Laboratories that measure water in plastics, powders and drugs by Karl Fischer titration cannot put many samples straight into the cell. The sample is heated in a closed vial, and dry gas carries its water across. Doing this by hand ties up an analyst all day. They need a Karl Fischer oven autosampler: a bench instrument that works through a batch of vials unattended, beside a titrator that controls it.

It must dry room air for itself, using stock drying bottles, and pump solvent for the cell. A cracked vial must not wet the electrics, and spills on top must stay out. The vial caps soften near 260 °C, so they must stay out of the hottest zone.

We are a small instrument maker with a machine and sheet-metal shop. We can pay for five injection moulds at most, and one fitter builds each unit without alignment gauges.

| Need | Target or limit |
|---|---|
| Batch | 26 vials of 5 mL, 22 mm across, 36.5 mm high with cap, 15 g each |
| Oven temperature | 280 °C |
| Heating, cooling | at least 60 and 15 °C a minute |
| Push at the needle's mount | 100 N (a cap takes 10 to 25 N) |
| Gas flow | 10 to 150 mL/min |
| Width x depth x height, without hoses | 280 x 430 x 500 mm |
| Mass with vials | 12 kg |
| Supply | 24 V from an outside adapter, 140 W |
| Connections | USB type B; 3 mm gas tube to the cell |
| Drying bottles | two, 50 mm across, 104 mm high, GL45 neck |
| Volume | 500 a year |
| Cost to build | 1,200 euros |

---

**What the vial and the oven demand**

Each closed vial has to reach a 280 °C oven, be pierced there and come back. Three loads follow:

- The needle's mount must push with 100 N.
- The needle must be pulled out again without taking the vial along.
- The frame must keep needle and oven in line under that push.

The cap must stay above the hot metal, so the oven may enclose only the vial's body.

**Layout**

| Choice | Taken | Rejected, and why |
|---|---|---|
| Holding 26 vials | One ring, 213 mm across its centres. The pitch is 25.7 mm, which leaves 3 mm between 22.6 mm pockets. | A rectangular tray needs two powered horizontal axes. The ring needs one. |
| Vial into oven | The vial sinks 42 mm into a fixed oven under the ring. | A rising oven needs its own drive and flexing heater leads. |
| Moving the vial | An elevator that hangs from the needle head. | A separate powered elevator adds a motor, driver and guide, against the cost aim. |
| Lift drive | Tr8x2 lead screw. | A belt lets the head drop when power fails. |
| Frame | 4 mm plate with two ribs. | A plate as stiff without ribs must be at least 8.5 mm thick and weighs about 1.5 kg against 0.9 kg. |

The tower stands behind the ring, with the pumps and bottles beside it. The base is 250 mm wide and 390 mm deep.

**One stroke, two jobs**

The lift travels 90 mm. For the first 42 mm, head, elevator and vial sink together until the paddle under the vial lands on the oven's floor. Over the last 48 mm the head goes on alone and drives the needle through the cap. The inner point stops 18.8 mm above the vial's inside floor.

On the way up, a spring holds the elevator down, and its sleeve strips the vial off the needle. The wire is 0.9 mm thick, the mean coil 13.1 mm and there are 17 coils. The rate is 70,000 x 0.9⁴ / (8 x 13.1³ x 17) = 0.15 N/mm. From 99 mm free, that gives 3.9 N at 73 mm and 11.1 N at 25 mm. The elevator weighs about 2.5 N. The needle leaves the cap with the spring near 46 mm, so about 10.5 N, less the bushes' friction, is left to strip it, against an estimated grip of 5 N, which has to be measured.

The thick elevator rod runs in two bushes. The thin guide rod takes the spring's push and stops the elevator turning, and its top floats in a slot in the yoke, so that the two rods do not bind.

**Lift force and frame**

At an assumed screw efficiency of 0.3, 100 N needs 100 x 0.002 / (2π x 0.3) = 0.11 N m. The motor holds 0.4 N m at 1.5 A, or about 0.27 N m at the 1 A that its driver gives. Torque at 25 mm/s, which is 750 rpm, has to be tested. The thread's lead angle is about 5.2°, so it holds by itself if friction exceeds 0.09. The assumed efficiency means about 0.2; the POM nut's real value has to be measured.

The needle stands 80.5 mm in front of the screw, which puts 100 x 0.0805 = 8 N m on the rail's block. An MGN12H block takes about 36 N m. Between oven and tower the base bends too, most at the tower's front screws: 100 x 0.0865 = 8.7 N m. Two 8 x 20 mm ribs have a second moment of 2 x 8 x 20³ / 12 = 10,700 mm⁴. The plate has at most 1,250 mm⁴, even without its openings. On the ribs alone the tower tilts by 100 x 86.5² / (2 x 69,000 x 10,700) = 0.0005 rad, or about 0.07 mm at the needle's mount, 135 mm above the ribs' middle with the lift down. What tower, rail and joints add is still to be worked out.

A dowel and a diamond pin set the tower on the plate, and its foot and rail seat are milled in one set-up. The fitter does not align the lift.

**Turning the ring**

With 0.4 kg of vials sliding at an assumed friction of 0.3, the torque is 0.4 x 9.81 x 0.3 x 0.1065 = 0.13 N m. The drive is rated at 0.7 N m through a 16 to 80 tooth belt. One full motor step is 0.36°, or 0.67 mm at the vials, so the driver is set to sixteenth steps, 0.04 mm each. Two 6001 bearings carry the shaft. The table's opening leaves 0.8 mm round a vial for positioning error. Play in the origin sensor's screw holes, 0.3 mm at 29.5 mm radius, is about 1 mm at the vials, so the controller stores an offset for each unit.

**Heat where it belongs**

Two 55 W cartridges heat a small aluminium block, estimated at 60 g. Without losses that is 110 / (60 x 0.9) = 2 °C a second, which leaves room for losses above the 60 °C a minute asked.

The well is a closed cup of 14 mL, so it holds a broken vial's 5 mL. It is 22.4 mm wide and 24.3 mm deep, and the cap's lower edge stays 3.2 mm above the block. Thin steel posts with a waist hold the heat back from the frame. A 60 mm fan draws air through the bottom and blows it up a duct round the block. A 10 mm sleeve insulates the duct, and 8 mm of felt the lid.

**Pieces and how they are made**

| Pieces | Material | Process, and what it asks |
|---|---|---|
| Base shell, tower cap, pump hoods; light bar | PC-ABS; PC | Injection moulding: four tools, 1° draft on the outer walls |
| Chassis, table, rack discs | aluminium 5052 | Laser cutting; datum holes of chassis and lower disc reamed |
| Ribs | aluminium 6061 | Sawn bar, tapped |
| Tower, pump cases and channels | aluminium 6063 | Extrusion: constant section |
| Carriage, head, heating block | aluminium 6061 | Milling in few set-ups |
| Yoke, arm, sleeve | stainless 303 | Milling and turning |
| Paddle, flag, air duct | stainless 304 | Laser cutting; the duct is rolled |
| Needle manifold | PPSU | Milling; fine passages drilled in a jig |
| Oven housing and lid | steel DC01 | Laser cutting, rolling, welding, powder coat |
| Bottom cover | galvanised DX51D | Laser cutting, one bend |
| Screen | acrylic | Laser cutting, hot bending |

Motors, rail, screw, bearings, belt, pumps, valve, flow sensor, needles and bottles are bought.

**Leads and gas**

All motors and sensors sit on the frame, so no electric lead crosses a moving joint. Only two 3 mm gas tubes follow the head, in loops over the tower. Air passes the pump, silica gel, molecular sieve, valve and flow sensor before the inner needle. It leaves by the outer needle to a union behind the tower. Rims round the oven, tower, gas and lead openings are meant to keep spills on the deck out. Without a rim, the table's opening round the hub would let a spill run into the drum, so a turned aluminium collar is bonded into it. The table's edge is open, so water that fully wets the metal lies at most √(2 x 0.072 / (1,000 x 9.81)) = 0.0038 m deep, or 3.8 mm. The collar is 4 mm high, and the hub's flange runs 1 mm above it. Water that beads at the table's edge can stand up to √2 times as deep, or 5.4 mm, so the collar must rise above that, into a groove in the hub's flange. The oven's opening can have no rim, because the vials slide over it, and a spill beyond the cup's 14 mL runs down to the fan. The wider screen named under the weak spots has to keep spills off the table; what still runs down the head is to be tested.

**Building and servicing**

Rack drive and oven go on the chassis first, then shell, table and rack. The lift is built aside, lowered onto its pins and screwed from below. Pump modules and the bottle holder follow, then the bottom cover with the main board, and last the bottles. The rack lifts off its hub, and the screen unhooks from four studs. Each board lead has 150 mm to spare, so the cover can be laid aside.

**Check against the brief**

| Target | Verdict |
|---|---|
| 26 vials | Met: 26 pockets of 22.6 mm for 22 mm vials |
| 280 °C; 60 and 15 °C a minute | To be tested; estimates are 75 and over 20 °C a minute |
| 100 N at the mount | Torque suffices at standstill; at speed to be tested |
| 10 to 150 mL/min | To be tested; sensor reads to 200, pump is rated 500 |
| Dry air, solvent | To be tested; two drying bottles and a solvent pump are fitted |
| 280 x 430 x 500 mm | Met: 250 x 390 x 447; the pump leads add about 15 mm behind |
| 12 kg | Met by estimate: about 10 kg with vials |
| 24 V, 140 W | Not met at full push: nominal loads take 5.7 A x 24 V = 137 W, but heaters 3 % over their rating use up the margin. So does the lift, which needs at least 100 x 0.025 / 0.3 = 8.3 W where 4.8 W is counted. The controller must throttle the heaters |
| Connections, bottles | Met: USB type B, union for 3 mm tube, two 52 mm holes for 50 mm bottles, GL45 caps. Control of a whole batch by the titrator is to be tested |
| Cracked vial, spills | Cup holds 14 mL; deck rims to be tested; the hub's collar is too low for beading water. Spills on the table: not met at the oven's opening |
| Cap out of the hot zone | To be tested; the cap's edge is 3.2 mm above the block, but 2 mm from three hot screw heads |
| Five moulds, no gauges | Four moulds: met. The lift is pinned; setting the ring's origin offset without a gauge is to be tested |
| 500 a year, 1,200 euros | Not costed, which must be done before release; the passive elevator, four moulds and stock drives serve it |

These weak spots stay open:

- The inner needle buckles at an estimated 50 N, so a blocked needle is lost before the drive stalls. A lower motor current for piercing, or a stiffer needle, has to be worked out.
- The stripper spring has an estimated fatigue safety of only 1.2. Its maker has to confirm its life, or it needs a stronger wire.
- The air duct has no flap, which costs about 20 W while heating. If the heating test falls short, it needs one.
- The screen has no switch and there is no emergency button. A finger between head and yoke meets at most about 14 N, because it only lifts the elevator. But once the elevator stands on the oven's floor, the needle nut closes on the arm with the drive's full push, and a finger can get there even through the vials' passages in the screen. At an empty place even a low passage lets a finger in under the needle, which would pierce it. So the screen has to cover the whole rack, without passages, and needs a switch that cuts the lift motor's supply. There is room: the rack is 243 mm wide and the limit 280 mm. Until then the guarding of fingers is missed. It has to be worked out how the screen closes toward the tower and the bottle holder, leaves room for the head, and opens for loading only once vials back from the oven have cooled, and where its switch sits. The model below has neither this screen nor the switch, and that holds up its release.

design.py (build123d, millimetres) builds the pieces and their assembly, and ends with product, the parts list, where each made piece names the folder of its shop programs. Its other words: bodies: what moves as one, the first standing still; joins: how the copies of a body hold; joints: a tree, each at 0 in the pose drawn; after: joints that move first; stops: copies that meet at the end of a range; couples: gears, screws, belts and cables; followers: pushed along until they touch; springs: their two ends; cables: drawn only; order: each copy with the way it comes from, and how far; show: about six seconds of the product at work; yearly: how many are made in a year; spec: the ratings, loads, sizes and flows of such a product; drives: what moves each axis; tools: tool points with their payload; unit: two parts of one bought reducer or screw. Part 1 of 4:

FILE: design.py
"""Karl Fischer oven autosampler: a 26-place rack, a needle lift with a vial elevator, an oven and a gas drying set."""
from functools import cache
from math import asin, copysign, cos, degrees, hypot, pi, radians, sin, sqrt, tan

from build123d import *


# Base. The rack axis is the z axis, and the tower stands toward +y.
BASE_R, BASE_BACK, BASE_CORNER, BASE_EDGE = 125, 265, 9, 4
SKIRT_Z, DECK_Z, WALL, DRAFT = 9, 86, 3, 1
DRUM_R, DRUM_TOP, DRUM_BLEND = 70.6, 179.5, 3
COLLAR_R, COLLAR_TOP, LIP_R, LIP_TOP, OVEN_OPENING_R = 52.9, 92.5, 50.8, 95.5, 48.8
SCOOP_R = 53.3  # the drum stands clear of the oven housing
KERB_T, GAS_BOSS_D, LEAD_BOSS_D, LEAD_HOLE = 2.5, 10, 14, 10  # tower, gas and lead openings in the deck have rims as high as the collar
KEY_Z, KEY_FILM, KEY_RIM = 48, (33, 31), (13, 14)
KEY_TAIL = (-9.5, KEY_Z - 8.5)
FOOT_D, FOOT_H, FOOT_STUD = 20, 10, 8
FEET = [(-93, -45), (93, -45), (-108, 240), (108, 240)]
BOTTOM_T, BOTTOM_INSET, BOTTOM_BACK = 1, 4, 258.5
PANEL_X, PANEL_TOP, PANEL_NOTCH_TOP = 92, 48, 44  # connector panel
BOTTOM_VENT, BOTTOM_VENTS, BOTTOM_VENT_PITCH = (5, 56), 7, 8  # one group under the fan, one under the board
CHASSIS_Z, CHASSIS_T, CHASSIS_INSET = 71, 4, 8
CHASSIS_TOP = CHASSIS_Z + CHASSIS_T
CHASSIS_WINDOWS = [(-86, 22, 32, 60), (76, 22, 36, 60), (78, 110, 44, 60), (-82, 110, 36, 60), (-70, 200, 44, 70)]
RIB, RIB_X, RIB_Y, RIB_BOLTS = (8, 20, 200), 35, 149, [46 * k for k in range(-2, 3)]  # they tie the tower's foot to the oven's
SHELL_BOSSES = [(-65, -80), (65, -80), (-108, 65), (108, 65), (-108, 170), (-60, 247)]
BOSS_D, INSERT_D, INSERT_L = 9, 5, 6
PILLAR_D, PILLAR_L = 12, CHASSIS_Z - FOOT_H - BOTTOM_T

# Rack and table
PLACES, VIAL_R = 26, 106.5
TABLE_D, TABLE_Z, TABLE_T = 250, 180, 4
TABLE_TOP = TABLE_Z + TABLE_T
RACK_R, RACK_Z, RACK_T, RACK_GAP = 121.5, 192, 2, 10
POCKET_D, POCKET_MOUTH = 22.6, 14.5
RACK_SPACERS, RACK_SPACER_R, RACK_SPACER_D, RACK_SPACER_PIN = 4, 75, 10, 5
VIAL_D, VIAL_H, VIAL_WALL, VIAL_NECK, VIAL_THREAD = 22, 35.5, 1.2, 15, 18
CAP_D, CAP_H, CAP_TOP = 21, 11, 1
TABLE_OPENING, TABLE_SLOT, TABLE_RAMP, POCKET_LEAD_IN = 23.6, 13.6, (1, 20), 1.3  # the ramp's depth and angle

# Rack drive, all but the hub inside drum and base
POST_D, POST_R, POST_L = 12, 50, TABLE_Z - CHASSIS_TOP
HOUSING_D, HOUSING_H, HOUSING_FLANGE, HOUSING_SPIGOT, HOUSING_LIP = 40, 50, (59, 6), (32, 3.5), (24.5, 2)
HOUSING_BOLT_R, RING_BOLT_R, RING_T = 25.5, 17, 2
RACK_BEARING = (12, 28, 8)  # 6001
SHAFT_Z, SHAFT_D, SHAFT_FLAT = 52, 16, 9
BEARING_SEAT, PULLEY_SEAT, SHAFT_RELIEF_D = 12.01, 11.98, 11.8  # m5 in the bearings, a slip fit in the pulley
HUB_Z, HUB_D, HUB_FLANGE, HUB_PILOT, HUB_PILOT_H, DRIVE_PIN_R = 172, 28, (60, 3), 16, 8, 26
HUB_COLLAR, HUB_COLLAR_H, HUB_COLLAR_SEAT = (30, 34, 38), 4, 3  # bore, seat in the table and rim; it keeps spills on the table out of the drum
DOWEL, SMALL_DOWEL = (3, 8), (2, 6)  # ISO 2338
DIAMOND_LAND, SMALL_DIAMOND_LAND, DIAMOND_PLAY = 0.5, 0.25, 0.01  # a round dowel places tower, hub and origin disc, and a diamond pin with a g6 head only clocks each
TIGHT, SMALL_TIGHT, SNUG, EASY = -0.03, -0.02, 0.01, 0.03  # the reamers' oversize for a dowel's press and slip fits
SHAFT_DOWEL_ANGLES, HUB_DOWEL_R, ORIGIN_DOWEL_R = (120, 240), 5, 4  # hub and origin disc go on one way only
BELT_PITCH, BELT_TEETH, BELT_W, BELT_T, BELT_Z = 2, 110, 6, 1.2, 62.2
SMALL_TEETH, LARGE_TEETH, PULLEY_TOP = 16, 80, 70
_SLACK = (BELT_TEETH - (LARGE_TEETH + SMALL_TEETH) / 2) * BELT_PITCH
RACK_MOTOR_Y = -round((_SLACK + sqrt(_SLACK**2 - 2 * ((LARGE_TEETH - SMALL_TEETH) * BELT_PITCH / pi) ** 2)) / 4, 1)
MOTOR_W, MOTOR_L, MOTOR_BOLTS, MOTOR_PILOT, MOTOR_SHAFT = 42.3, 38, 31, 22, (5, 20)  # NEMA 17
RACK_MOTOR_Z, BRACKET_T = 50, 2
MOTOR_BRACKET, MOTOR_BRACKET_SLOTS = (54, 96, 46), (41, 12)  # inside width, overall width, length
ORIGIN_DISC_R, ORIGIN_DISC_T, ORIGIN_SLIT = 32, 1.5, (2, 5)
SENSOR_BRACKET_X, SENSOR_ANGLE, SENSOR_BRACKET_L, SENSOR_BRACKET_BOLTS = 38, (30, 3), 26, (55, 7)
FORK, FORK_SLOT, FORK_LUG, FORK_BOLTS = (13.4, 6, 12), 6, (6, 2.5), 8  # PM-L25 light barrier

# Oven, about the needle axis
OVEN_R, OVEN_T, OVEN_Z = 52.5, 1, 93.1
VENT, VENT_ROWS, VENT_PITCH, VENTS = (3, 8), (100, 163), 7.5, 35
LID_T, LID_BOLTS, LID_FELT_D, LID_FELT_T, LID_FELT_HOLE = 3, [(-25, -22), (25, -22)], 102, 8, 8
BLOCK_Z, WELL_D, WELL_SLOT, WELL_Z, WELL_LEAD_IN, BLOCK_BOLT_R = 131, 22.4, 13, 140, 0.8, 16  # the well is a closed cup of 14 mL
BLOCK_CORE, BLOCK_LOBES, BLOCK_WALL, BLOCK_BLEND = 28, (10, 9, 6.5), 1.5, 6.5  # lobes round heaters, screws and probe, and the wall round the paddle's slot
BLOCK_SCREW, WAVE_WASHER, WAVE_GAP = (3, 5.5, 4, 35, 7, 3), (9, 4.3, 0.5), 0.7  # shoulder screw: thread, shoulder and head; DIN 137 washer
OVEN_POST_ANGLES, OVEN_POST_D, OVEN_POST_WAIST, HEATER_PLATE_T = (45, 135, 270), 6, 4, 1
OVEN_POST_L = BLOCK_Z - HEATER_PLATE_T - CHASSIS_TOP
BLOCK_H = BLOCK_SCREW[3] - HEATER_PLATE_T - WAVE_GAP  # the block grows 0.06 more than the screws, which the wave washers take up
WELL_DEPTH = BLOCK_Z + BLOCK_H - WELL_Z
HEATER, PROBE, PROBE_ANGLE = (6, 28), (3, 20), 225
DUCT_R, DUCT_T, DUCT_SPOKE, DUCT_TAB, DUCT_PRONGS, DUCT_PRONG = 30, 0.8, 22, 3, (45, 270), 15
BAFFLE_D, BAFFLE_PLAY = 102, 0.3  # the floor between duct and housing
DUCT_NOTCH, INSULATION_D, INSULATION_Z = (16, 93), 80, LIP_TOP + DUCT_T
AIR_OUTLET, AIR_OUTLET_Z = (70, 200), 157  # hot air leaves level with the upper vents, away from drum and pumps
FAN, FAN_BOLTS, OVEN_GROMMET_X, GROMMET_HOLE = (60, 15), 50, -47.5, 12
INTAKE_W, INTAKE_T, INTAKE_OPENING, INTAKE_GAP = 61, 1, (57, 53), 0.5  # it leads outside air from the bottom cover to the fan, and keeps leads out

# Tower, about the lead screw
SCREW_Y, TOWER_X, TOWER_TOP = 187, 31, 430
TOWER_FRONT, TOWER_SEAM, TOWER_BACK, TOWER_WALL, TOWER_COVER_T = -24, 13, 45, 4, 1.5
WEB, WEB_T, FRONT_PORT, REAR_PORT = 25, 5, (26.4, 6), (24.5, 38)
TOWER_SEAT_X, TOWER_STOCK = 21, (0.5, 1)  # the rail's seat and the foot are milled square in one set-up; stock on each
TRACK_X, TRACK_FRONT, TRACK_T = 21, -25, 2
TOWER_DOWEL_X, RAIL_STOP_Z, RAIL_STOP_PROUD, CARRIAGE_LIP = 21, (22.5, 147.5), 2.5, 2  # what sets the lift over the oven
TOWER_CAP_H, TOWER_CAP_FRONT, TOWER_CAP_R, TOWER_CAP_WALL = 17, -27, 6, 2
LIGHT_Z, LIGHT_H, LIGHT_END, LIGHT_BAR_END, LIGHT_PROUD, LIGHT_T = 8, 7.6, -5, -5.3, 0.4, 2.4
LIGHT_TAB = (3, 4, 2.4)  # the gate's tab, inside one leg of the bar and clear of the cap
LIGHT_BOARD, LIGHT_BOARD_AT, LIGHT_BOARD_BOLT_X, BOARD_T = (42, 32), (-5, 4), 16, 1.6
LIFT, DROP = 90, 42  # whole stroke, and the part of it that lowers the vial
LIFT_BEARING = (6, 19, 6)  # 626
BEARING_BLOCK_X, BEARING_BLOCK_T, LOWER_BLOCK_Z, UPPER_BLOCK_Z = 21, 12, 223, 416
MOTOR_PLATE_Z, MOTOR_PLATE_T, BLOCK_SCREW_X, RETAINER_X = 179, 8, 8, 12.2
BUFFER, BUFFER_AT, COUPLING, COUPLING_Z = (10, 20), (15, -14), (19, 25), 189
JOURNAL_D = 4  # the M6 lock nut passes over it
RAIL_Z, RAIL_L, RAIL_HOLES = 241, 170, [10 + 25 * k for k in range(7)]  # MGN12
RAIL_BLOCK, RAIL_BLOCK_BOLTS = (27, 13, 45.4), 20  # MGN12H
CARRIAGE_Z, CARRIAGE_H, CARRIAGE_X, CARRIAGE_STEM, CARRIAGE_FRONT, CARRIAGE_STEP = 370.5, 51, 22, 15, -21.5, -1
CHEEK_T, CHEEK_FRONT, CHEEK_HOOK, CHEEK_BOLT, NUT_BOLT_X = 4, -36, 9.5, (-11, 17), 8
FLAG_H, FLAG_T, FLAG_Y, FLAG_BOLT = 68, 1, (2.5, 18), (7, 20)  # its edge runs 3 clear of the forks' floors and leads
LIFT_SENSOR_Z, LIFT_LEAD_X, LIFT_LEAD_Z = (248, 403), -17.5, (263, 388)
TOWER_COVER_Z, TOWER_COVER_TOP, CLIP_Z, CLIP = 86.5, TOWER_TOP - 0.3, 367.5, (58, 10, 11)
TOWER_COVER_BOLT_Z, CLIP_MIDDLE, CLIP_TUBE, UNION_HOLE = 120, (11, 17), (5, 9), 8.3
SCREEN_X, SCREEN_T, SCREEN_R, SCREEN_FRONT, SCREEN_BACK, SCREEN_Z = 33.2, 2, 3, -109, -2, (210, 411)
SCREEN_NOTCH, SCREEN_STUD_Y, SCREEN_STUD_Z, SCREEN_SLOT = (-99.5, -65, 250), -12, (252, 396.5), (6, 15)
SCREEN_STUD = (4, 4, 5.5, 2.5, 8, 3)  # shoulder screw: thread, shoulder and head

# Head, needle and elevator, about the needle axis
HEAD_H, HEAD_X, HEAD_FRONT, HEAD_BACK, HEAD_TONGUE = 79, 11.5, 10.5, 51.5, 13
HEAD_Z = CARRIAGE_Z - HEAD_H / 2
HEAD_FLANGE_T, HEAD_BLEND, HEAD_BOLT = 5, 3, (19, 30)
HEAD_SEAT = SCREW_Y + CHEEK_FRONT - VIAL_R
MANIFOLD_FRONT, MANIFOLD_H, OUTLET_Y = -18, 61, -13
MANIFOLD_BOLTS, MANIFOLD_DOWELS, CROSS_PORT_Z, PORT_DEPTH = [(-7, 10), (7, 44)], [(7, 6), (-7, 55)], 30, 10
MANIFOLD_COUNTERBORE = 6.5  # DIN 974 for M3
HEAD_COVER_T, HEAD_COVER_BACK, HEAD_COVER_BOLT_Y = 1.5, 36.5, 31.5
HOLDER_Z, HOLDER_STEP_Z, HOLDER_D, HOLDER_FLATS = 286, 320, 10, 8
HOLDER_BORE, HOLDER_COLLAR, HOLDER_THREAD, HOLDER_PILOT, HOLDER_RELIEF = 2.8, 2, 18, (6.8, 3), (6.4, 1.6)
NEEDLE_NUT_Z, NEEDLE_NUT_D, NEEDLE_NUT_H, NEEDLE_NUT_FLOOR = 281.5, 13.5, 14, 1.5
NUT_FLUTES, NUT_FLUTE_D, NUT_FLUTE_DEPTH = 12, 3, 0.45
NUT_FLUTE_L = 10.5  # the flutes stop short of the collet
INNER_NEEDLE, OUTER_NEEDLE = (1.2, 252), (2, 260)  # diameter and height of the point; the inner one stays above 5.5 mL of sample
NEEDLE_BORES, NEEDLE_SHANK, NEEDLE_HUB = (0.7, 1.7), (2, 287), (4.8, 1)  # the inner needle has a stiff shank down to the holder's nose
HUB_SEAL, HUB_SEAL_SEAT = (2, 1), (3.5, 1.5)  # O-ring on that shank, squeezed by a quarter
ROD_Y, ROD_D, GUIDE_Y, GUIDE_D = 20, 8, 42, 4
YOKE_Z, YOKE_H, YOKE_X, YOKE_FRONT, YOKE_BACK, YOKE_SLIT = 411, 11, 6.5, 12, 47.5, 1
GUIDE_SLOT = (4.8, GUIDE_D + 0.1)  # the guide rod floats along the yoke, so that the two rods don't bind in the head
ARM_Z, ARM_H, ARM_X, ARM_BACK, ARM_RING_D, HEEL_H, HEEL_FRONT = 247, 16, 6, 46, 18, 9, 21
SLEEVE_Z, SLEEVE_D, SLEEVE_BORE, SLEEVE_SPIGOT, SLEEVE_FLOOR = 225, 17, 14.2, (16, 6), (3, 7.5)
ARM_LEAD_IN, FUNNEL_D, FUNNEL_ANGLE = 0.8, 9.6, 60  # they lead nut and needle in
PADDLE_T, PADDLE_D, PADDLE_W, PADDLE_PLAY, ROD_FLATS, GUIDE_THREAD, ARM_SCREW_Z = 2, 20, 11, 0.04, 6, 7, 248
SPRING_Z, SPRING_TOP, SPRING_D, SPRING_WIRE, SPRING_COILS, SPRING_FREE, SPRING_BORE = 333, 406, 14, 0.9, 17, 99, 14.5
BUSH_HOLE, WASHER = 6, (14, 4.3, 0.8)  # seat of the air tube's bushes, and the wide M4 washer (NF E 25-514 L) under the spring
FITTING = (11.5, 17, 11)  # finger-tight M6 nut: head diameter, head height, shank
TUBE_D = 3

# Pump modules and drying set
PUMP_XS, PUMP_Y, PUMP_W, PUMP_H, PUMP_WALL, PUMP_CORNER = (66.25, 104.75), 208, 36.5, 75, 2.5, 3
LIMITER, LIMITER_HEAD, LIMITER_BOSS_D = (7, 4.5), (10, 1), 11  # each module stands on three compression sleeves, which reach down to the chassis
PUMP_FOOT = DECK_Z + LIMITER_HEAD[1]
PUMP_Z = PUMP_FOOT + PUMP_H / 2
PUMP_SLEEVE_L, FRAME_L, FRAME_BOLT, REAR_COVER_T = 74, 10.5, (41, 27.5), 2
HOOD_L, HOOD_H, HOOD_WALL, HOOD_SLOT, HOOD_TEE = 26, 74, 2, 6, (15.5, 31)
HOOD_BOSS, MAGNET = 28, (6, 3)
CASE_WALL, CASE_ROOF, CASE_SEAM = 2.2, 3, 0.4  # the case slides over the channels with 0.4 of play each way; the tray's screw draws the upper one to its roof
CASE_L, CHANNEL_Y = PUMP_SLEEVE_L - 2 * CASE_SEAM, PUMP_H / 2 - CASE_ROOF
CHANNEL, CHANNEL_WEB, CHANNEL_LEG = (31.3, 14, 88.6), 5, 4
PUMP_BOLT, TRAY_BOLT_Y, PUMP_PILOT_Y, PILOT_HOLE, PUMP_VENT_Z, REAR_COVER_BOLT, DRIVER_HOLE = (7, 19), -11.5, -25, 7.3, 14, 24, 8
PUMP_SOCKETS, PUMP_PLUG, PUMP_LEAD_D = [(21, 246), (-21, 246)], (10, 15), 4  # the pumps plug into the open deck behind the tower
PUMP_MOTOR_D, PUMP_MOTOR_L, PUMP_FLANGE_T, PUMP_FLANGE_BOLT, PUMP_OPENING = 24, 48, 5, 19, 29.5
SOLVENT_HEAD, AIR_HEAD, AIR_BARB, AIR_BARB_Y, AIR_TUBE_HOLE = (29, 20), (27, 12), (2.4, 5), 6, (-8.5, 24.5)
SHELF_X, SHELF_Y, SHELF_T, SHELF_TOPS, SHELF_CORNER, SHELF_BOW = (52, 123), (135, 257), 2, (177, 216), 8, (50, 4)
SHELF_Z = PUMP_FOOT + PUMP_H
SHELF_PLUG_AT, SHELF_PLUG_HOLE, SHELF_PLUG_HEAD = (62, 147), 5, (11, 1.5)
BOTTLES, BOTTLE_D, BOTTLE_H, BOTTLE_HOLE = [(89, 165), (89, 228)], 50, 104, 52
BOTTLE_CAP_D, BOTTLE_CAP_H, BOTTLE_CAP_TOP, BOTTLE_PORT_X, BOTTLE_FLUTES = 52, 28, 8, 7.5, 12  # GL45
BOTTLE_INSERT = (34, 1)  # the disc with the ports, which the cap holds down
BOTTLE_Z = SHELF_Z + SHELF_T
BOTTLE_CAP_Z = BOTTLE_Z + BOTTLE_H + BOTTLE_CAP_TOP - BOTTLE_CAP_H

# Main board and gas parts on the bottom cover
MAIN_BOARD, MAIN_BOARD_AT, STANDOFF_H = (150, 100), (-22, 209), 8
MAIN_BOARD_Z = FOOT_H + STANDOFF_H
MAIN_BOARD_BOLTS = [(-70, -45), (70, -45), (-70, 45), (70, 45), (-40, 45), (0, -45), (0, 45), (-70, 0), (70, 0)]
JACK_X, USB_X = -55, -22
PH, XH, VH = (2, 4.5, 6, 8), (2.5, 5.8, 7, 8.5), (3.96, 8.5, 10.9, 16.5)  # JST headers: pitch, depth, height, and height with the plug
SOCKETS = {  # series, ways, and place on the board; 5 V leads take PH and 24 V leads XH, and like sockets have like pins
    "key": (PH, 2, -59, -44), "rack motor": (XH, 4, -46, -44), "rack origin": (PH, 3, -32, -44), "oven probe": (PH, 2, -21, -44), "fan": (XH, 2, -10, -44),
    "flow sensor": (PH, 4, 13, -44), "valve": (XH, 2, 26, -44), "air pump": (XH, 2, 54, -44), "solvent pump": (XH, 2, 42, -44),
    "lift motor": (XH, 4, 13, 44), "lift top": (PH, 3, 27, 44), "lift bottom": (PH, 3, 40, 44), "light": (PH, 5, 55, 44)}
HEATER_SOCKET, LIGHT_SOCKET = (-62, -25), (0, 9)
FILTER_AT, VALVE_AT, FLOW_SENSOR_AT, GAS_BOLT_PITCH, GAS_Z = (75, 26), (75, 190), (75, 120), 20, 26
TOWER_WINDOW, GAS_HOLE = (0, 205, 30, 48), (-4, 243)

# Cable ties under the chassis and behind the tower's web
TIE_W, TIE_T, TIE_REACH, TIE_SADDLE, THIN_BUNDLE, THICK_BUNDLE = 9, 2, 8, 3, 2.2, 5.4
KEY_TIE, ORIGIN_TIES = (-56, -64), [(45, 40), (45, 146)]
HARNESS_TIES, OVEN_TIE = [(-56, 10), (-56, 66), (-64, 152)], (OVEN_GROMMET_X, 135)
LIFT_TIE_Z = [z - 13 for z in LIFT_LEAD_Z]

UP, DOWN, LEFT, RIGHT, FRONT, BACK = (0, 0, 1), (0, 0, -1), (-1, 0, 0), (1, 0, 0), (0, -1, 0), (0, 1, 0)
SIDES = (-1, 1)
PITCH = {2.5: 0.45, 3: 0.5, 4: 0.7, 6: 1, 8: 1.25}
CLEAR = {2.5: 2.9, 3: 3.4, 4: 4.5}
SUNK = 2.24  # ISO 10642: head over thread diameter
LOW = (Align.CENTER, Align.CENTER, Align.MIN)
CUT = Mode.SUBTRACT


# Drawing aids

def polar(r, angle):
    return r * cos(radians(angle)), r * sin(radians(angle))


def ring_of(r, count, start=0):
    return [polar(r, start + 360 * k / count) for k in range(count)]


def square_of(x, y):
    return [(a * x, b * y) for a in SIDES for b in SIDES]


def outline(*corners):
    """A sketch through the corners (x, y), or (x, y, radius) where they are rounded."""
    area = sum(a[0] * b[1] - b[0] * a[1] for a, b in zip(corners, corners[1:] + corners[:1]))
    with BuildSketch() as s:
        Polygon(*[c[:2] for c in corners[:: 1 if area > 0 else -1]], align=None)
        for x, y, r in (c for c in corners if len(c) > 2 and c[2]):
            fillet(s.vertices().sort_by_distance((x, y, 0))[0], r)
    return s.sketch


def mirrored(*half):
    """The corners of an outline that is symmetric about x = 0, from those of its +x half."""
    return (*half, *[(-c[0], *c[1:]) for c in half[::-1]])


def box(x0, y0, x1, y1, r=0):
    return outline((x0, y0, r), (x1, y0, r), (x1, y1, r), (x0, y1, r))


def disc(d, x=0, y=0):
    with BuildSketch() as s:
        with Locations((x, y)):
            Circle(d / 2)
    return s.sketch


def prism(sketch, start, end, mode=Mode.ADD, plane=Plane.XY, taper=0):
    """Extrudes a sketch between two heights over the plane."""
    return extrude(plane.offset(start) * sketch, abs(end - start), dir=plane.z_dir * (1 if end > start else -1), taper=taper, mode=mode)


def spin(profile, mode=Mode.ADD, at=(0, 0), angles=(0, 360)):
    """Revolves the corners (r, z) about an upright axis."""
    return revolve(Pos(*at) * Rot(Z=angles[0]) * (Plane.XZ * outline(*profile)), Axis((*at, 0), UP), angles[1] - angles[0], mode=mode)


def steps(start, *sections, edge=0.5, inside=False):
    """The (r, z) contour of stepped diameters (d, up to z), with every open edge chamfered."""
    points, way = [], -1 if inside else 1
    for k, (d, end) in enumerate(sections):
        r = d / 2
        before, after = (way * (d - sections[j][0]) / 2 if 0 <= j < len(sections) else 2 * edge for j in (k - 1, k + 1))
        a, b = (min(edge, step / 2) for step in (before, after))
        points += [(r - way * a, start), (r, start + a)] if a > 0 else [(r, start)]
        points += [(r, end - b), (r - way * b, end)] if b > 0 else [(r, end)]
        start = end
    return points


def socket(d, mouth, floor, edge=0.4):
    """The (r, z) contour of a blind bore with a lead-in, from its lower end."""
    return sorted([(d / 2 + edge, mouth), (d / 2, mouth + (edge if floor > mouth else -edge)), (d / 2, floor)], key=lambda p: p[1])


def turned(outside, inside=None):
    spin(outside + (inside[::-1] if inside else [(0, outside[-1][1]), (0, outside[0][1])]))


def groove(d, z0, z1):
    spin([(d / 2, z0), (d, z0), (d, z1), (d / 2, z1)], CUT)


def drilled(at, along, d, depth, **more):
    """A hole; its kind is "through", "blind" (it ends in the drill's point) or "flat"."""
    return dict(at=at, along=along, d=d, depth=depth, kind="through") | more


def clear(at, along, m, depth):
    return drilled(at, along, CLEAR[m], depth)


def sunk(at, along, m, depth):
    return drilled(at, along, CLEAR[m], depth, countersink=round(SUNK * m, 2))


def tapped(at, along, m, depth, kind="blind", pitch=None):
    pitch = pitch or PITCH[m]
    return drilled(at, along, round(m - pitch, 1) if m > 2.5 else m - pitch, depth + 2 * pitch * (kind != "through"), kind=kind, tap=m, tap_depth=depth, pitch=pitch)


def reamed(at, along, d, depth, kind="through"):
    return drilled(at, along, round(d - 0.2, 1), depth + 0.6 * (kind != "through"), kind=kind, ream=d, ream_depth=depth)


def dowel_hole(at, along, fit, depth, kind="blind", dowel=DOWEL):
    return reamed(at, along, round(dowel[0] + fit, 2), depth, kind)


def bore(holes):
    """Cuts the holes of a table into the part in hand."""
    tools = []
    for h in holes:
        r, deep = h["d"] / 2, h["depth"]
        mouth, reach = h.get("tap", h.get("ream", h["d"])) / 2, h.get("tap_depth", h.get("ream_depth", deep))
        sink = h.get("countersink", 0) / 2
        wall = [(sink, 0), (mouth, sink - mouth)] if sink else [(mouth, 0)]
        wall += [(mouth, reach)] + ([(r, reach), (r, deep)] if reach < deep else [])
        section = Plane.XZ * outline((0, 0), *wall, (0, deep + 0.6 * r * (h["kind"] == "blind")))
        tools.append(Plane(h["at"], z_dir=h["along"]) * revolve(section, Axis.Z, mode=Mode.PRIVATE))
    add(tools, mode=CUT)


def folded(path, t, r):
    """The section of a sheet t thick whose middle runs through the corners of path, bent to an inner radius r."""
    ways = [(Vector(b) - Vector(a)).normalized() for a, b in zip(path, path[1:])]
    corners = []
    for side in SIDES:
        for k in range(len(path))[::side]:
            legs = ways[max(k - 1, 0):k + 1]
            at = sum((Vector(-v.Y, v.X) * (side * t / 2) for v in legs), Vector(path[k]))
            corners.append((at.X, at.Y, 0 if len(legs) < 2 else r if legs[0].cross(legs[1]).Z * side > 0 else r + t))
    return outline(*corners)


# Base

def base_plan(inset, back=None, corner=None):
    r, back = BASE_R - inset, back or BASE_BACK - inset
    with BuildSketch() as s:
        with BuildLine():
            ThreePointArc((-r, 0), (0, -r), (r, 0))
            Polyline((r, 0), (r, back), (-r, back), (-r, 0))
        make_face()
        fillet(s.vertices().group_by(Axis.Y)[-1], corner or BASE_CORNER - inset)
    return s.sketch


def lean(height):
    return height * tan(radians(DRAFT))


PUMP_FEET = [(x + s * PUMP_BOLT[0], PUMP_Y + PUMP_BOLT[1]) for x in PUMP_XS for s in SIDES]
PUMP_PILOTS = [(x, PUMP_Y + PUMP_PILOT_Y) for x in PUMP_XS]
LIMITERS = PUMP_FEET + PUMP_PILOTS
TABLE_POSTS = ring_of(POST_R, 4, 45)
KEY_Y = -(BASE_R - lean(KEY_Z - SKIRT_Z))
KEY_HOLE = [drilled((KEY_TAIL[0], KEY_Y - 0.3, KEY_TAIL[1]), BACK, LEAD_HOLE, WALL + 1.5)]  # the key's tail passes with its plug
OPENING_X, OPENING_BACK = TOWER_X + 0.6, SCREW_Y + TOWER_BACK + 0.6


def scoop(wall):
    """The (r, z) contour about the oven that the drum keeps clear of, or a wall's thickness beyond."""
    floor, top = COLLAR_TOP - wall, DRUM_TOP + 1
    return [(SCOOP_R + wall, floor), (SCOOP_R + wall + lean(top - floor), top), (0, top)]


@cache
def shell_skin():
    """The outside of the base with its drum, the collar round the oven, and the rims that keep spills out."""
    drum = [(0, DECK_Z - WALL), (DRUM_R + lean(WALL), DECK_Z - WALL), (DRUM_R - lean(DRUM_TOP - DECK_Z), DRUM_TOP, 1.5), (0, DRUM_TOP)]
    x, back, front = OPENING_X + 0.3, OPENING_BACK + 0.3, VIAL_R + sqrt(LIP_R**2 - OPENING_X**2)
    with BuildPart() as kerb:
        prism(outline(*mirrored((x + KERB_T, front), (x + KERB_T, back + KERB_T, 3))), DECK_Z, COLLAR_TOP, taper=DRAFT)
        prism(box(-x, VIAL_R, x, back, 0.5), DECK_Z, COLLAR_TOP, CUT, taper=-DRAFT)
    with BuildPart() as p:
        prism(base_plan(0), SKIRT_Z, DECK_Z, taper=DRAFT)
        fillet(p.edges().group_by(Axis.Z)[-1], BASE_EDGE)
        spin(drum)
        fillet([e for e in p.edges().filter_by(GeomType.CIRCLE) if abs(e.radius - DRUM_R) < 0.01], DRUM_BLEND)
        spin([(0, COLLAR_TOP), *scoop(0)], CUT, at=(0, VIAL_R))
        spin([(0, DECK_Z - 1), (COLLAR_R + 0.2, DECK_Z - 1), (COLLAR_R, COLLAR_TOP), (LIP_R, COLLAR_TOP), (LIP_R - 0.1, LIP_TOP), (0, LIP_TOP)], at=(0, VIAL_R))
        add(kerb.part)
        for d, at in [(GAS_BOSS_D, GAS_HOLE)] + [(LEAD_BOSS_D, at) for at in PUMP_SOCKETS]:
            prism(disc(d, *at), DECK_Z, COLLAR_TOP, taper=DRAFT)
        prism(disc(2 * OVEN_OPENING_R, 0, VIAL_R), DECK_Z - WALL, LIP_TOP + 1, CUT, taper=-DRAFT)
    return p.part


def panel_notch():
    """The opening for the connector panel, as (x, z); its sides lean by more than 3 degrees."""
    return outline(*mirrored((PANEL_X - 3, SKIRT_Z - 1), (PANEL_X - 5, PANEL_NOTCH_TOP, 3)))


@cache
def shell_moulding():
    under, ledge = DECK_Z - WALL, COLLAR_TOP - WALL
    with BuildPart() as room:
        spin([(0, under - 1), (DRUM_R - WALL + lean(WALL + 1), under - 1), (DRUM_R - WALL - lean(DRUM_TOP - WALL - DECK_Z), DRUM_TOP - WALL), (0, DRUM_TOP - WALL)])
        spin([(0, under - 1), (OVEN_OPENING_R + WALL, under - 1), (OVEN_OPENING_R + WALL + lean(ledge - under + 1), ledge), *scoop(WALL)], CUT, at=(0, VIAL_R))
        scoop_sides = [e for e in room.edges() if COLLAR_TOP < e.center().Z < DRUM_TOP - 2 * WALL and e.center().Y > DRUM_R / 2]
        fillet(scoop_sides + list(room.edges().group_by(Axis.Z)[-1]), WALL / 2)
    with BuildPart() as cellar:
        prism(base_plan(WALL), SKIRT_Z, under, taper=DRAFT)
        fillet(cellar.edges().group_by(Axis.Z)[-1], BASE_EDGE - WALL + 0.5)
    with BuildPart() as p:
        add(shell_skin())
        add(cellar.part + room.part, mode=CUT)
        for d, at in [(BOSS_D, at) for at in SHELL_BOSSES] + [(LIMITER_BOSS_D, at) for at in LIMITERS]:
            prism(disc(d, *at), CHASSIS_TOP, under + 1, taper=-DRAFT)
        bore([drilled((*at, CHASSIS_TOP), UP, INSERT_D, INSERT_L + 2, kind="flat") for at in SHELL_BOSSES])
        for at in LIMITERS:
            prism(disc(LIMITER[0] + 0.2, *at), DECK_Z, CHASSIS_TOP, CUT, taper=-DRAFT)
        bore([drilled((*at, under), UP, LEAD_HOLE, COLLAR_TOP - under) for at in PUMP_SOCKETS])
        prism(disc(GAS_BOSS_D / 2, *GAS_HOLE), COLLAR_TOP, under, CUT, taper=-DRAFT)
        bore([drilled((*at, DRUM_TOP), DOWN, POST_D + 1.5, WALL) for at in TABLE_POSTS] + [drilled((0, 0, DRUM_TOP), DOWN, HUB_D + 4, WALL)])
        prism(box(-OPENING_X, SCREW_Y + TRACK_FRONT - 0.6, OPENING_X, OPENING_BACK, 0.5), under, DECK_Z, CUT)
        prism(panel_notch(), -BASE_BACK - 1, -BASE_BACK + WALL + 2, CUT, Plane.XZ)
    return p.part


def make_base_shell():
    with BuildPart() as p:
        add(shell_moulding())
        bore(KEY_HOLE)
    return p.part


def make_power_key():
    """Membrane key with an embossed rim, bonded to the front."""
    def patch(w, h, low, high):
        r, half = -KEY_Y, degrees(w / 2 / -KEY_Y)
        return dict(profile=[(r + d - lean(z), z) for d, z in ((low, -h / 2), (high, -h / 2), (high, h / 2), (low, h / 2))], angles=(-90 - half, -90 + half))
    with BuildPart() as p:
        spin(**patch(*KEY_FILM, 0, 0.3))
        spin(**patch(*KEY_RIM, 0.2, 0.7))
        spin(**patch(KEY_RIM[0] - 2, KEY_RIM[1] - 2, 0.4, 1), mode=CUT)
    return p.part


def tie_bolt(x, y):
    """A tie's screw lies outboard of its bundle."""
    return x + copysign(TIE_REACH, x), y


OVEN_POSTS = [polar(BLOCK_BOLT_R, a) for a in OVEN_POST_ANGLES]
HOUSING_BOLTS = ring_of(HOUSING_BOLT_R, 4, 45)
MOTOR_BRACKET_BOLTS = [(x, RACK_MOTOR_Y + y) for x, y in square_of(*MOTOR_BRACKET_SLOTS)]
SENSOR_BRACKET_FEET = [(SENSOR_BRACKET_BOLTS[0], s * SENSOR_BRACKET_BOLTS[1]) for s in SIDES]
FAN_HOLES = square_of(FAN_BOLTS / 2, FAN_BOLTS / 2)
TOWER_PORTS = [(s * x, y) for x, y in (FRONT_PORT, REAR_PORT) for s in SIDES]
TOWER_DOWELS = [(s * TOWER_DOWEL_X, WEB + WEB_T / 2) for s in SIDES]
RIB_SCREWS = [(s * RIB_X, RIB_Y + y) for s in SIDES for y in RIB_BOLTS]
THIN_TIES, THICK_TIES = [KEY_TIE, *ORIGIN_TIES], [*HARNESS_TIES, OVEN_TIE]
BASE_TIE_BOLTS = [tie_bolt(*at) for at in THIN_TIES + THICK_TIES]
CHASSIS_HOLES = [
    *[dowel_hole((x, SCREW_Y + y, 0), UP, TIGHT, CHASSIS_T, "through") for x, y in TOWER_DOWELS],
    *[sunk((*at, 0), UP, 4, CHASSIS_T) for at in TABLE_POSTS],
    *[sunk((x, VIAL_R + y, 0), UP, 3, CHASSIS_T) for x, y in OVEN_POSTS],
    *[tapped((*at, 0), UP, 4, CHASSIS_T, "through") for at in HOUSING_BOLTS + MOTOR_BRACKET_BOLTS + LIMITERS],
    *[tapped((*at, 0), UP, 3, CHASSIS_T, "through") for at in SENSOR_BRACKET_FEET + BASE_TIE_BOLTS + [(x, VIAL_R + y) for x, y in FAN_HOLES]]]


def make_chassis_plate():
    with BuildSketch() as air:
        Circle(DUCT_R + 0.3)
        Circle(9, mode=CUT)
        for a in OVEN_POST_ANGLES:
            Rectangle(DUCT_R + 1, 10, rotation=a, align=(Align.MIN, Align.CENTER), mode=CUT)
        fillet(air.vertices(), 1)
    with BuildPart() as p:
        with BuildSketch():
            add(base_plan(CHASSIS_INSET, corner=6))
            for x, y, w, h in CHASSIS_WINDOWS + [TOWER_WINDOW]:
                add(box(x - w / 2, y - h / 2, x + w / 2, y + h / 2, 5), mode=CUT)
            add(Pos(0, VIAL_R) * air.sketch, mode=CUT)
            with Locations(*FEET, *SHELL_BOSSES, *RIB_SCREWS, *[(x, SCREW_Y + y) for x, y in TOWER_PORTS]):
                Circle(CLEAR[4] / 2, mode=CUT)
            with Locations((OVEN_GROMMET_X, VIAL_R), *PUMP_SOCKETS, GAS_HOLE):
                Circle(GROMMET_HOLE / 2, mode=CUT)
            Circle(HOUSING_SPIGOT[0] / 2 + 0.15, mode=CUT)
        extrude(amount=CHASSIS_T)
        bore(CHASSIS_HOLES)
    return p.part


RIB_HOLES = [tapped((0, RIB[1] / 2, z), FRONT, 4, 10) for z in RIB_BOLTS]


def make_chassis_rib():
    with BuildPart() as p:
        Box(*RIB)
        bore(RIB_HOLES)
    return p.part


def post(d, length, m, thread):
    """Contour and end threads of a round post."""
    return steps(0, (d, length)), [tapped((0, 0, 0), UP, m, thread), tapped((0, 0, length), DOWN, m, thread)]


PILLAR = post(PILLAR_D, PILLAR_L, 4, 13)


def make_pillar():
    with BuildPart() as p:
        turned(PILLAR[0])
        bore(PILLAR[1])
    return p.part


def on_board(x, y):
    return MAIN_BOARD_AT[0] + x, MAIN_BOARD_AT[1] + y


STANDOFFS = [on_board(*at) for at in MAIN_BOARD_BOLTS]
GAS_BOLTS = [(x, y + s * GAS_BOLT_PITCH / 2) for x, y in (VALVE_AT, FLOW_SENSOR_AT) for s in SIDES]


def bottom_plan():
    with BuildSketch() as s:
        add(base_plan(BOTTOM_INSET, BOTTOM_BACK, 6))
        with Locations((0, VIAL_R), MAIN_BOARD_AT), GridLocations(BOTTOM_VENT_PITCH, 0, BOTTOM_VENTS, 1):
            SlotOverall(BOTTOM_VENT[1], BOTTOM_VENT[0], rotation=90, mode=CUT)
        for places, d in ((FEET, CLEAR[4]), (STANDOFFS, 4.2), (GAS_BOLTS, CLEAR[3])):
            with Locations(*places):
                Circle(d / 2, mode=CUT)
    return s.sketch


def panel_openings():
    """Supply socket, USB socket and gas inlet in the rear panel, as (x, height over the cover's underside)."""
    top = STANDOFF_H + BOARD_T
    with BuildSketch() as s:
        add(disc(15, on_board(JACK_X, 0)[0], top + 7.5))
        add(Pos(on_board(USB_X, 0)[0], top + 5.5) * box(-6.5, -6, 6.5, 6, 1))
        add(disc(UNION_HOLE, FILTER_AT[0], FILTER_AT[1] - FOOT_H))
    return s.sketch


PANEL_MIDDLE = BOTTOM_BACK + 1.5 * BOTTOM_T
BOTTOM_FOLD = [(BOTTOM_BACK - 1, BOTTOM_T / 2), (PANEL_MIDDLE, BOTTOM_T / 2), (PANEL_MIDDLE, PANEL_TOP - FOOT_H)]


def make_bottom_cover():
    t = BOTTOM_T
    with BuildPart() as p:
        prism(bottom_plan(), 0, t)
        prism(folded(BOTTOM_FOLD, t, t), -PANEL_X, PANEL_X, plane=Plane.YZ)
        prism(panel_openings(), -PANEL_MIDDLE - t, -PANEL_MIDDLE + t, CUT, Plane.XZ)
    return p.part


JACK_PEGS = [(JACK_X + 2.5 * s, MAIN_BOARD[1] / 2 - 7.5) for s in SIDES]
JACK_SLOTS = [(JACK_X + x * s, MAIN_BOARD[1] / 2 - y) for x, y in ((2.5, 14.65), (7.85, 16), (7.85, 7.5)) for s in SIDES]
USB_LUGS = [(USB_X + 6 * s, MAIN_BOARD[1] / 2 - 10.3) for s in SIDES]
HEATER_PINS = [(HEATER_SOCKET[0] + 1.98 * s, HEATER_SOCKET[1]) for s in SIDES]


def make_main_board():
    with BuildPart() as p:
        with BuildSketch():
            RectangleRounded(*MAIN_BOARD, 2)
            for places, d in ((MAIN_BOARD_BOLTS, 3.2), (USB_LUGS, 2.3), (HEATER_PINS, 1.7), (JACK_PEGS, 1.7)):
                with Locations(*places):
                    Circle(d / 2, mode=CUT)
            with Locations(*JACK_SLOTS):
                SlotOverall(2.8, 0.7, rotation=90, mode=CUT)
        extrude(amount=BOARD_T)
    return p.part


# Rack drive

HOUSING_OUTSIDE = steps(-HOUSING_SPIGOT[1], (HOUSING_SPIGOT[0], 0), HOUSING_FLANGE, (HOUSING_D, HOUSING_H))
HOUSING_INSIDE = steps(-HOUSING_SPIGOT[1], HOUSING_LIP, (RACK_BEARING[1], HOUSING_H), inside=True)
RING_BOLTS = ring_of(RING_BOLT_R, 3, 90)
HOUSING_HOLES = [clear((*at, HOUSING_FLANGE[1]), DOWN, 4, HOUSING_FLANGE[1]) for at in HOUSING_BOLTS] + [tapped((*at, HOUSING_H), DOWN, 3, 7.5) for at in RING_BOLTS]
LOWER_BEARING_Z, HOUSING_TOP = CHASSIS_TOP + HOUSING_LIP[1], CHASSIS_TOP + HOUSING_H


def make_bearing_housing():
    with BuildPart() as p:
        turned(HOUSING_OUTSIDE, HOUSING_INSIDE)
        bore(HOUSING_HOLES)
    return p.part


def bush(outer, inner, length, edge=0.3):
    return steps(0, (outer, length), edge=edge), steps(0, (inner, length), edge=edge, inside=True)


BEARING_SPAN = HOUSING_H - HOUSING_LIP[1] - 2 * RACK_BEARING[2]
BEARING_SPACER = bush(RACK_BEARING[1] - 0.2, HOUSING_LIP[0], BEARING_SPAN)
INNER_SPACER = bush(SHAFT_D, RACK_BEARING[0] + 0.2, BEARING_SPAN)
SHAFT_SPACER = bush(SHAFT_D, RACK_BEARING[0] + 0.2, LOWER_BEARING_Z - PULLEY_TOP)


def make_bearing_spacer():
    with BuildPart() as p:
        turned(*BEARING_SPACER)
    return p.part


def make_inner_spacer():
    with BuildPart() as p:
        turned(*INNER_SPACER)
    return p.part


def make_shaft_spacer():
    with BuildPart() as p:
        turned(*SHAFT_SPACER)
    return p.part


def make_bearing_ring():
    with BuildPart() as p:
        with BuildSketch():
            Circle(HOUSING_D / 2 + 1.5)
            Circle(HOUSING_LIP[0] / 2, mode=CUT)
            with Locations(*RING_BOLTS):
                Circle(CLEAR[3] / 2, mode=CUT)
        extrude(amount=RING_T)
    return p.part


SHAFT_L, SEAT_START, SEAT_END = TABLE_Z - SHAFT_Z, LOWER_BEARING_Z - SHAFT_Z, HOUSING_TOP - SHAFT_Z
SHAFT_OUTSIDE = [*steps(0, (PULLEY_SEAT, SEAT_START - 2))[:2], (PULLEY_SEAT / 2, SEAT_START - 2), (BEARING_SEAT / 2, SEAT_START),
                 *steps(0, (BEARING_SEAT, SEAT_END), (SHAFT_D - 0.04, SHAFT_L))[2:]]
SHAFT_RELIEF = (SHAFT_RELIEF_D, SEAT_START + RACK_BEARING[2] + 1, SEAT_END - RACK_BEARING[2] - 1)
SHAFT_THREADS = [tapped((0, 0, 0), UP, 4, 9), tapped((0, 0, SHAFT_L), DOWN, 4, 10)]
HUB_DOWELS, ORIGIN_DOWELS = ([polar(r, a) for a in SHAFT_DOWEL_ANGLES] for r in (HUB_DOWEL_R, ORIGIN_DOWEL_R))
ORIGIN_DOWEL_PROUD = ORIGIN_DISC_T - 0.1
SHAFT_DOWEL_HOLES = [*[dowel_hole((*at, SHAFT_L), DOWN, TIGHT, DOWEL[1] / 2) for at in HUB_DOWELS],
                     *[dowel_hole((*at, 0), UP, SMALL_TIGHT, SMALL_DOWEL[1] - ORIGIN_DOWEL_PROUD, dowel=SMALL_DOWEL) for at in ORIGIN_DOWELS]]


def make_rack_shaft():
    with BuildPart() as p:
        turned(SHAFT_OUTSIDE)
        groove(*SHAFT_RELIEF)
        bore(SHAFT_THREADS + SHAFT_DOWEL_HOLES)
        prism(box(-6, RACK_BEARING[0] / 2 - 0.5, 6, 8), 0, SHAFT_FLAT, CUT)
    return p.part


HUB_SEAT, HUB_FACE, HUB_L = TABLE_Z - HUB_Z, RACK_Z - HUB_Z, RACK_Z + HUB_PILOT_H - HUB_Z
HUB_OUTSIDE = steps(0, (HUB_D, HUB_FACE - HUB_FLANGE[1]), (HUB_FLANGE[0], HUB_FACE), (HUB_PILOT - 0.05, HUB_L), edge=0.8)
HUB_BORE, HUB_SCREW = socket(SHAFT_D, 0, HUB_SEAT), [clear((0, 0, 0), UP, 4, HUB_FACE + 1), drilled((0, 0, HUB_L), DOWN, 8, HUB_L - HUB_FACE, kind="flat")]
HUB_HOLES = [*[dowel_hole((*at, HUB_SEAT), UP, SNUG, DOWEL[1] / 2 + 0.5) for at in HUB_DOWELS], dowel_hole((0, -DRIVE_PIN_R, HUB_FACE), DOWN, TIGHT, HUB_FLANGE[1], "through")]


def make_rack_hub():
    with BuildPart() as p:
        turned(HUB_OUTSIDE, HUB_BORE + [(0, HUB_SEAT), (0, HUB_L)])
        bore(HUB_SCREW + HUB_HOLES)
    return p.part


ORIGIN_DISC_HOLES = [dowel_hole((*at, 0), UP, SNUG, ORIGIN_DISC_T, "through", SMALL_DOWEL) for at in ORIGIN_DOWELS]


def make_origin_disc():
    with BuildPart() as p:
        with BuildSketch():
            Circle(ORIGIN_DISC_R)
            Circle(2.1, mode=CUT)
            add(box(ORIGIN_DISC_R - ORIGIN_SLIT[1], -ORIGIN_SLIT[0] / 2, ORIGIN_DISC_R + 1, ORIGIN_SLIT[0] / 2, 0.5), mode=CUT)
        extrude(amount=ORIGIN_DISC_T)
        bore(ORIGIN_DISC_HOLES)
    return p.part


FORK_HOLES = [(s * FORK_BOLTS / 2, (FORK[1] + FORK_LUG[0]) / 2) for s in SIDES]
ORIGIN_Z = SHAFT_Z - ORIGIN_DISC_T / 2
SENSOR_BRACKET_HOLES = [*[tapped((0, CHASSIS_Z - ORIGIN_Z - u, v), RIGHT, 3, SENSOR_ANGLE[1], "through") for u, v in FORK_HOLES],
                        *[clear((x - SENSOR_BRACKET_X, 0, y), BACK, 3, SENSOR_ANGLE[1]) for x, y in SENSOR_BRACKET_FEET]]


def make_sensor_bracket():
    leg, t = SENSOR_ANGLE
    with BuildPart() as p:
        prism(outline((0, 0), (leg, 0), (leg, t), (t, t), (t, leg), (0, leg)), -SENSOR_BRACKET_L / 2, SENSOR_BRACKET_L / 2)
        bore(SENSOR_BRACKET_HOLES)
    return p.part


MOTOR_HOLES = square_of(MOTOR_BOLTS / 2, MOTOR_BOLTS / 2)
MOTOR_BRACKET_H = CHASSIS_Z - RACK_MOTOR_Z
TENSION_SLOT = (8.5, CLEAR[4])
_LEG, _EAR = (MOTOR_BRACKET[0] + BRACKET_T) / 2, MOTOR_BRACKET_H - BRACKET_T / 2
MOTOR_BRACKET_FOLD = mirrored((-MOTOR_BRACKET[1] / 2, _EAR), (-_LEG, _EAR), (-_LEG, BRACKET_T / 2))

def make_motor_bracket():
    t, length = BRACKET_T, MOTOR_BRACKET[2]
    with BuildPart() as p:
        prism(folded(MOTOR_BRACKET_FOLD, t, t), -length / 2, length / 2, plane=Plane.XZ)
        bore([clear((*at, 0), UP, 3, t) for at in MOTOR_HOLES] + [drilled((0, 0, 0), UP, MOTOR_PILOT + 0.3, t)])
        with BuildSketch(Plane.XY.offset(MOTOR_BRACKET_H)):
            with Locations(*square_of(*MOTOR_BRACKET_SLOTS)):
                SlotOverall(*TENSION_SLOT, rotation=90)
        extrude(amount=-t, mode=CUT)
    return p.part


# Table and rack

TABLE_POST = post(POST_D, POST_L, 4, 10)
TABLE_HOLES = [sunk((*at, TABLE_T), DOWN, 4, TABLE_T) for at in TABLE_POSTS] + [sunk((x, VIAL_R + y, TABLE_T), DOWN, 3, TABLE_T) for x, y in LID_BOLTS]


def make_table_post():
    with BuildPart() as p:
        turned(TABLE_POST[0])
        bore(TABLE_POST[1])
    return p.part


def keyhole(d, width, reach):
    """A round of diameter d with a tongue that runs back to a round end centred on y = reach."""
    with BuildSketch() as s:
        Circle(d / 2)
        with Locations((0, reach / 2)):
            SlotOverall(reach + width, width, rotation=90)
        fillet([v for v in s.vertices() if abs(hypot(v.X, v.Y) - d / 2) < 0.01 and abs(abs(v.X) - width / 2) < 0.01], 2)
    return s.sketch


def make_table():
    depth, angle = TABLE_RAMP
    run, rim = depth / tan(radians(angle)), TABLE_OPENING / 2
    with BuildPart() as p:
        with BuildSketch() as s:
            Circle(TABLE_D / 2)
            Circle(HUB_COLLAR[1] / 2, mode=CUT)
            add(Pos(0, VIAL_R) * keyhole(TABLE_OPENING, TABLE_SLOT, ROD_Y), mode=CUT)
            fillet([v for v in s.vertices() if v.Y > TABLE_D / 2 - 1], 1.5)
        extrude(amount=TABLE_T)
        spin([(0, TABLE_T - 2 * depth), (rim - run, TABLE_T - 2 * depth), (rim + run, TABLE_T), (0, TABLE_T)], CUT, at=(0, VIAL_R))
        bore(TABLE_HOLES)
    return p.part


def make_hub_collar():
    """Its rim stands on z = 0."""
    bore_d, seat_d, rim_d = HUB_COLLAR
    with BuildPart() as p:
        turned(steps(-HUB_COLLAR_SEAT, (seat_d - 0.1, 0), (rim_d, HUB_COLLAR_H), edge=0.3), steps(-HUB_COLLAR_SEAT, (bore_d, HUB_COLLAR_H), edge=0.3, inside=True))
    return p.part


@cache
def rack_plan():
    with BuildSketch() as s:
        Circle(RACK_R)
        with PolarLocations(VIAL_R, PLACES, 90):
            Circle(POCKET_D / 2, mode=CUT)
            Rectangle(2 * (RACK_R - VIAL_R), POCKET_MOUTH, align=(Align.MIN, Align.CENTER), mode=CUT)
        fillet([v for v in s.vertices() if hypot(v.X, v.Y) > RACK_R - 0.1], 1.5)
    return s.sketch


RACK_SPACERS_AT = ring_of(RACK_SPACER_R, RACK_SPACERS, 45)
RACK_DATUMS = [drilled((0, 0, RACK_T), DOWN, HUB_PILOT - 0.5, RACK_T, ream=HUB_PILOT, ream_depth=RACK_T), dowel_hole((0, -DRIVE_PIN_R, RACK_T), DOWN, EASY, RACK_T, "through")]
RACK_SPACER = steps(0, (RACK_SPACER_D, RACK_GAP), (RACK_SPACER_PIN - 0.1, RACK_GAP + RACK_T), edge=0.2), [tapped((0, 0, 0), UP, 3, 7)]


def make_lower_rack_disc():
    with BuildPart() as p:
        extrude(rack_plan(), RACK_T)
        bore([drilled((*at, RACK_T), DOWN, POCKET_D - 1, RACK_T, countersink=POCKET_D + 2 * POCKET_LEAD_IN) for at in ring_of(VIAL_R, PLACES, 90)])
        bore([clear((*at, 0), UP, 3, RACK_T) for at in RACK_SPACERS_AT] + RACK_DATUMS)
    return p.part


def make_upper_rack_disc():
    with BuildPart() as p:
        extrude(rack_plan(), RACK_T)
        bore([drilled((*at, 0), UP, RACK_SPACER_PIN, RACK_T) for at in RACK_SPACERS_AT])
    return p.part


def make_rack_spacer():
    with BuildPart() as p:
        turned(RACK_SPACER[0])
        bore(RACK_SPACER[1])
    return p.part


# Oven

HEATERS = [(s * BLOCK_BOLT_R, 0) for s in SIDES]
PROBE_AT = polar(BLOCK_BOLT_R, PROBE_ANGLE)
BLOCK_THREAD = [tapped((0, 0, 0), UP, 4, 5)]
BLOCK_HOLES = [*[reamed((*at, 0), UP, HEATER[0] + 0.03, HEATER[1] + 0.3, "blind") for at in HEATERS], drilled((*PROBE_AT, 0), UP, PROBE[0] + 0.1, PROBE[1] + 0.3, kind="blind"),
               *[drilled((*at, 0), UP, BLOCK_SCREW[2] + 0.1, BLOCK_H) for at in OVEN_POSTS]]


@cache
def block_plan():
    """No more metal than well, heaters, screws and probe need, so that the block heats and cools fast."""
    with BuildSketch() as s:
        add(keyhole(BLOCK_CORE, WELL_SLOT + 2 * BLOCK_WALL, ROD_Y))
        for places, d in zip((HEATERS, OVEN_POSTS, [PROBE_AT]), BLOCK_LOBES):
            with Locations(*places):
                Circle(d / 2)
        offset(amount=BLOCK_BLEND)
        offset(amount=-BLOCK_BLEND)
    return s.sketch


def well_plan():
    return keyhole(WELL_D, WELL_SLOT, ROD_Y)


def make_heating_block():
    with BuildPart() as p:
        prism(block_plan(), 0, BLOCK_H)
        prism(well_plan(), BLOCK_H - WELL_DEPTH, BLOCK_H, CUT)
        chamfer(p.faces().sort_by(Axis.Z)[-1].inner_wires()[0].edges(), WELL_LEAD_IN)
        bore(BLOCK_THREAD + BLOCK_HOLES)
    return p.part


def make_heater_plate():
    with BuildPart() as p:
        with BuildSketch():
            add(block_plan())
            Circle(9, mode=CUT)
            for places, d in ((OVEN_POSTS, BLOCK_SCREW[2] + 0.2), (HEATERS, HEATER[0] - 1.6), ([PROBE_AT], PROBE[0] - 0.8)):
                with Locations(*places):
                    Circle(d / 2, mode=CUT)
        extrude(amount=HEATER_PLATE_T)
    return p.part


OVEN_POST = post(OVEN_POST_D, OVEN_POST_L, 3, 7.5)
OVEN_POST_NECK = (OVEN_POST_WAIST, OVEN_POST_L - 18, OVEN_POST_L - 11)  # a waist that holds the heat back


def make_oven_post():
    with BuildPart() as p:
        turned(OVEN_POST[0])
        bore(OVEN_POST[1])
        groove(*OVEN_POST_NECK)
    return p.part


LID_Z = TABLE_Z - LID_T
DUCT_TOP = LID_Z - LID_FELT_T
DUCT_SEAM = (90.5, 449.5)
DUCT_CUTS = [  # first angle, last angle, from z, to z
    *[(a - DUCT_SPOKE / 2 - 2, a + DUCT_SPOKE / 2 + 2, -DUCT_TAB, 0) for a in OVEN_POST_ANGLES],
    (180 - DUCT_NOTCH[0] / 2, 180 + DUCT_NOTCH[0] / 2, -DUCT_TAB, DUCT_NOTCH[1] - CHASSIS_TOP),
    (*AIR_OUTLET, AIR_OUTLET_Z - CHASSIS_TOP, LID_Z - CHASSIS_TOP),
    *[(a + DUCT_PRONG / 2, b - DUCT_PRONG / 2, DUCT_TOP - CHASSIS_TOP, LID_Z - CHASSIS_TOP) for a, b in (DUCT_PRONGS, (DUCT_PRONGS[1], DUCT_PRONGS[0] + 360))]]
DUCT_H = LID_Z - CHASSIS_TOP - 0.6


def band(r0, r1, z0, z1):
    return [(r0, z0), (r1, z0), (r1, z1), (r0, z1)]


def make_air_duct():
    with BuildPart() as p:
        spin(band(DUCT_R - DUCT_T, DUCT_R, -DUCT_TAB, DUCT_H), angles=DUCT_SEAM)
        for first, last, z0, z1 in DUCT_CUTS:
            spin(band(DUCT_R - 2, DUCT_R + 1, z0, z1), CUT, angles=(first, last))
    return p.part


def make_air_baffle():
    with BuildPart() as p:
        with BuildSketch():
            Circle(BAFFLE_D / 2)
            Circle(DUCT_R + BAFFLE_PLAY, mode=CUT)
        extrude(amount=DUCT_T)
    return p.part


FAN_Z = CHASSIS_Z - FAN[1]
INTAKE_H, INTAKE_FLAT = FAN_Z - FOOT_H - BOTTOM_T - INTAKE_GAP, INTAKE_W / 2 - 2 * INTAKE_T


def intake_openings():
    with BuildSketch() as s:
        Circle(INTAKE_OPENING[0] / 2)
        Rectangle(INTAKE_OPENING[1], INTAKE_OPENING[1], mode=Mode.INTERSECT)
        with Locations(*FAN_HOLES):
            Circle(CLEAR[3] / 2)
    return s.sketch


def make_intake_duct():
    t = INTAKE_T
    with BuildPart() as p:
        for plane in (Plane.XZ, Plane.YZ):
            prism(folded(u_fold(INTAKE_W / 2, 0, INTAKE_H, t), t, t), -INTAKE_FLAT, INTAKE_FLAT, plane=plane)
        prism(intake_openings(), 0, t, CUT)
    return p.part


VENT_ANGLES = [90 + VENT_PITCH * (k - (VENTS - 1) / 2) for k in range(VENTS)]


def make_oven_housing():
    with BuildPart() as p:
        spin(band(OVEN_R - OVEN_T, OVEN_R, 0, LID_Z - OVEN_Z))
        with Locations(*[Rot(Z=a) * Pos(OVEN_R, 0, z - OVEN_Z) for a in VENT_ANGLES for z in VENT_ROWS]):
            Box(4 * OVEN_T, *VENT, mode=CUT)
    return p.part


LID_HOLES = [tapped((*at, LID_T), DOWN, 3, LID_T, "through") for at in LID_BOLTS]


def lid_opening():
    return keyhole(TABLE_OPENING + 2, TABLE_SLOT + 1, ROD_Y)
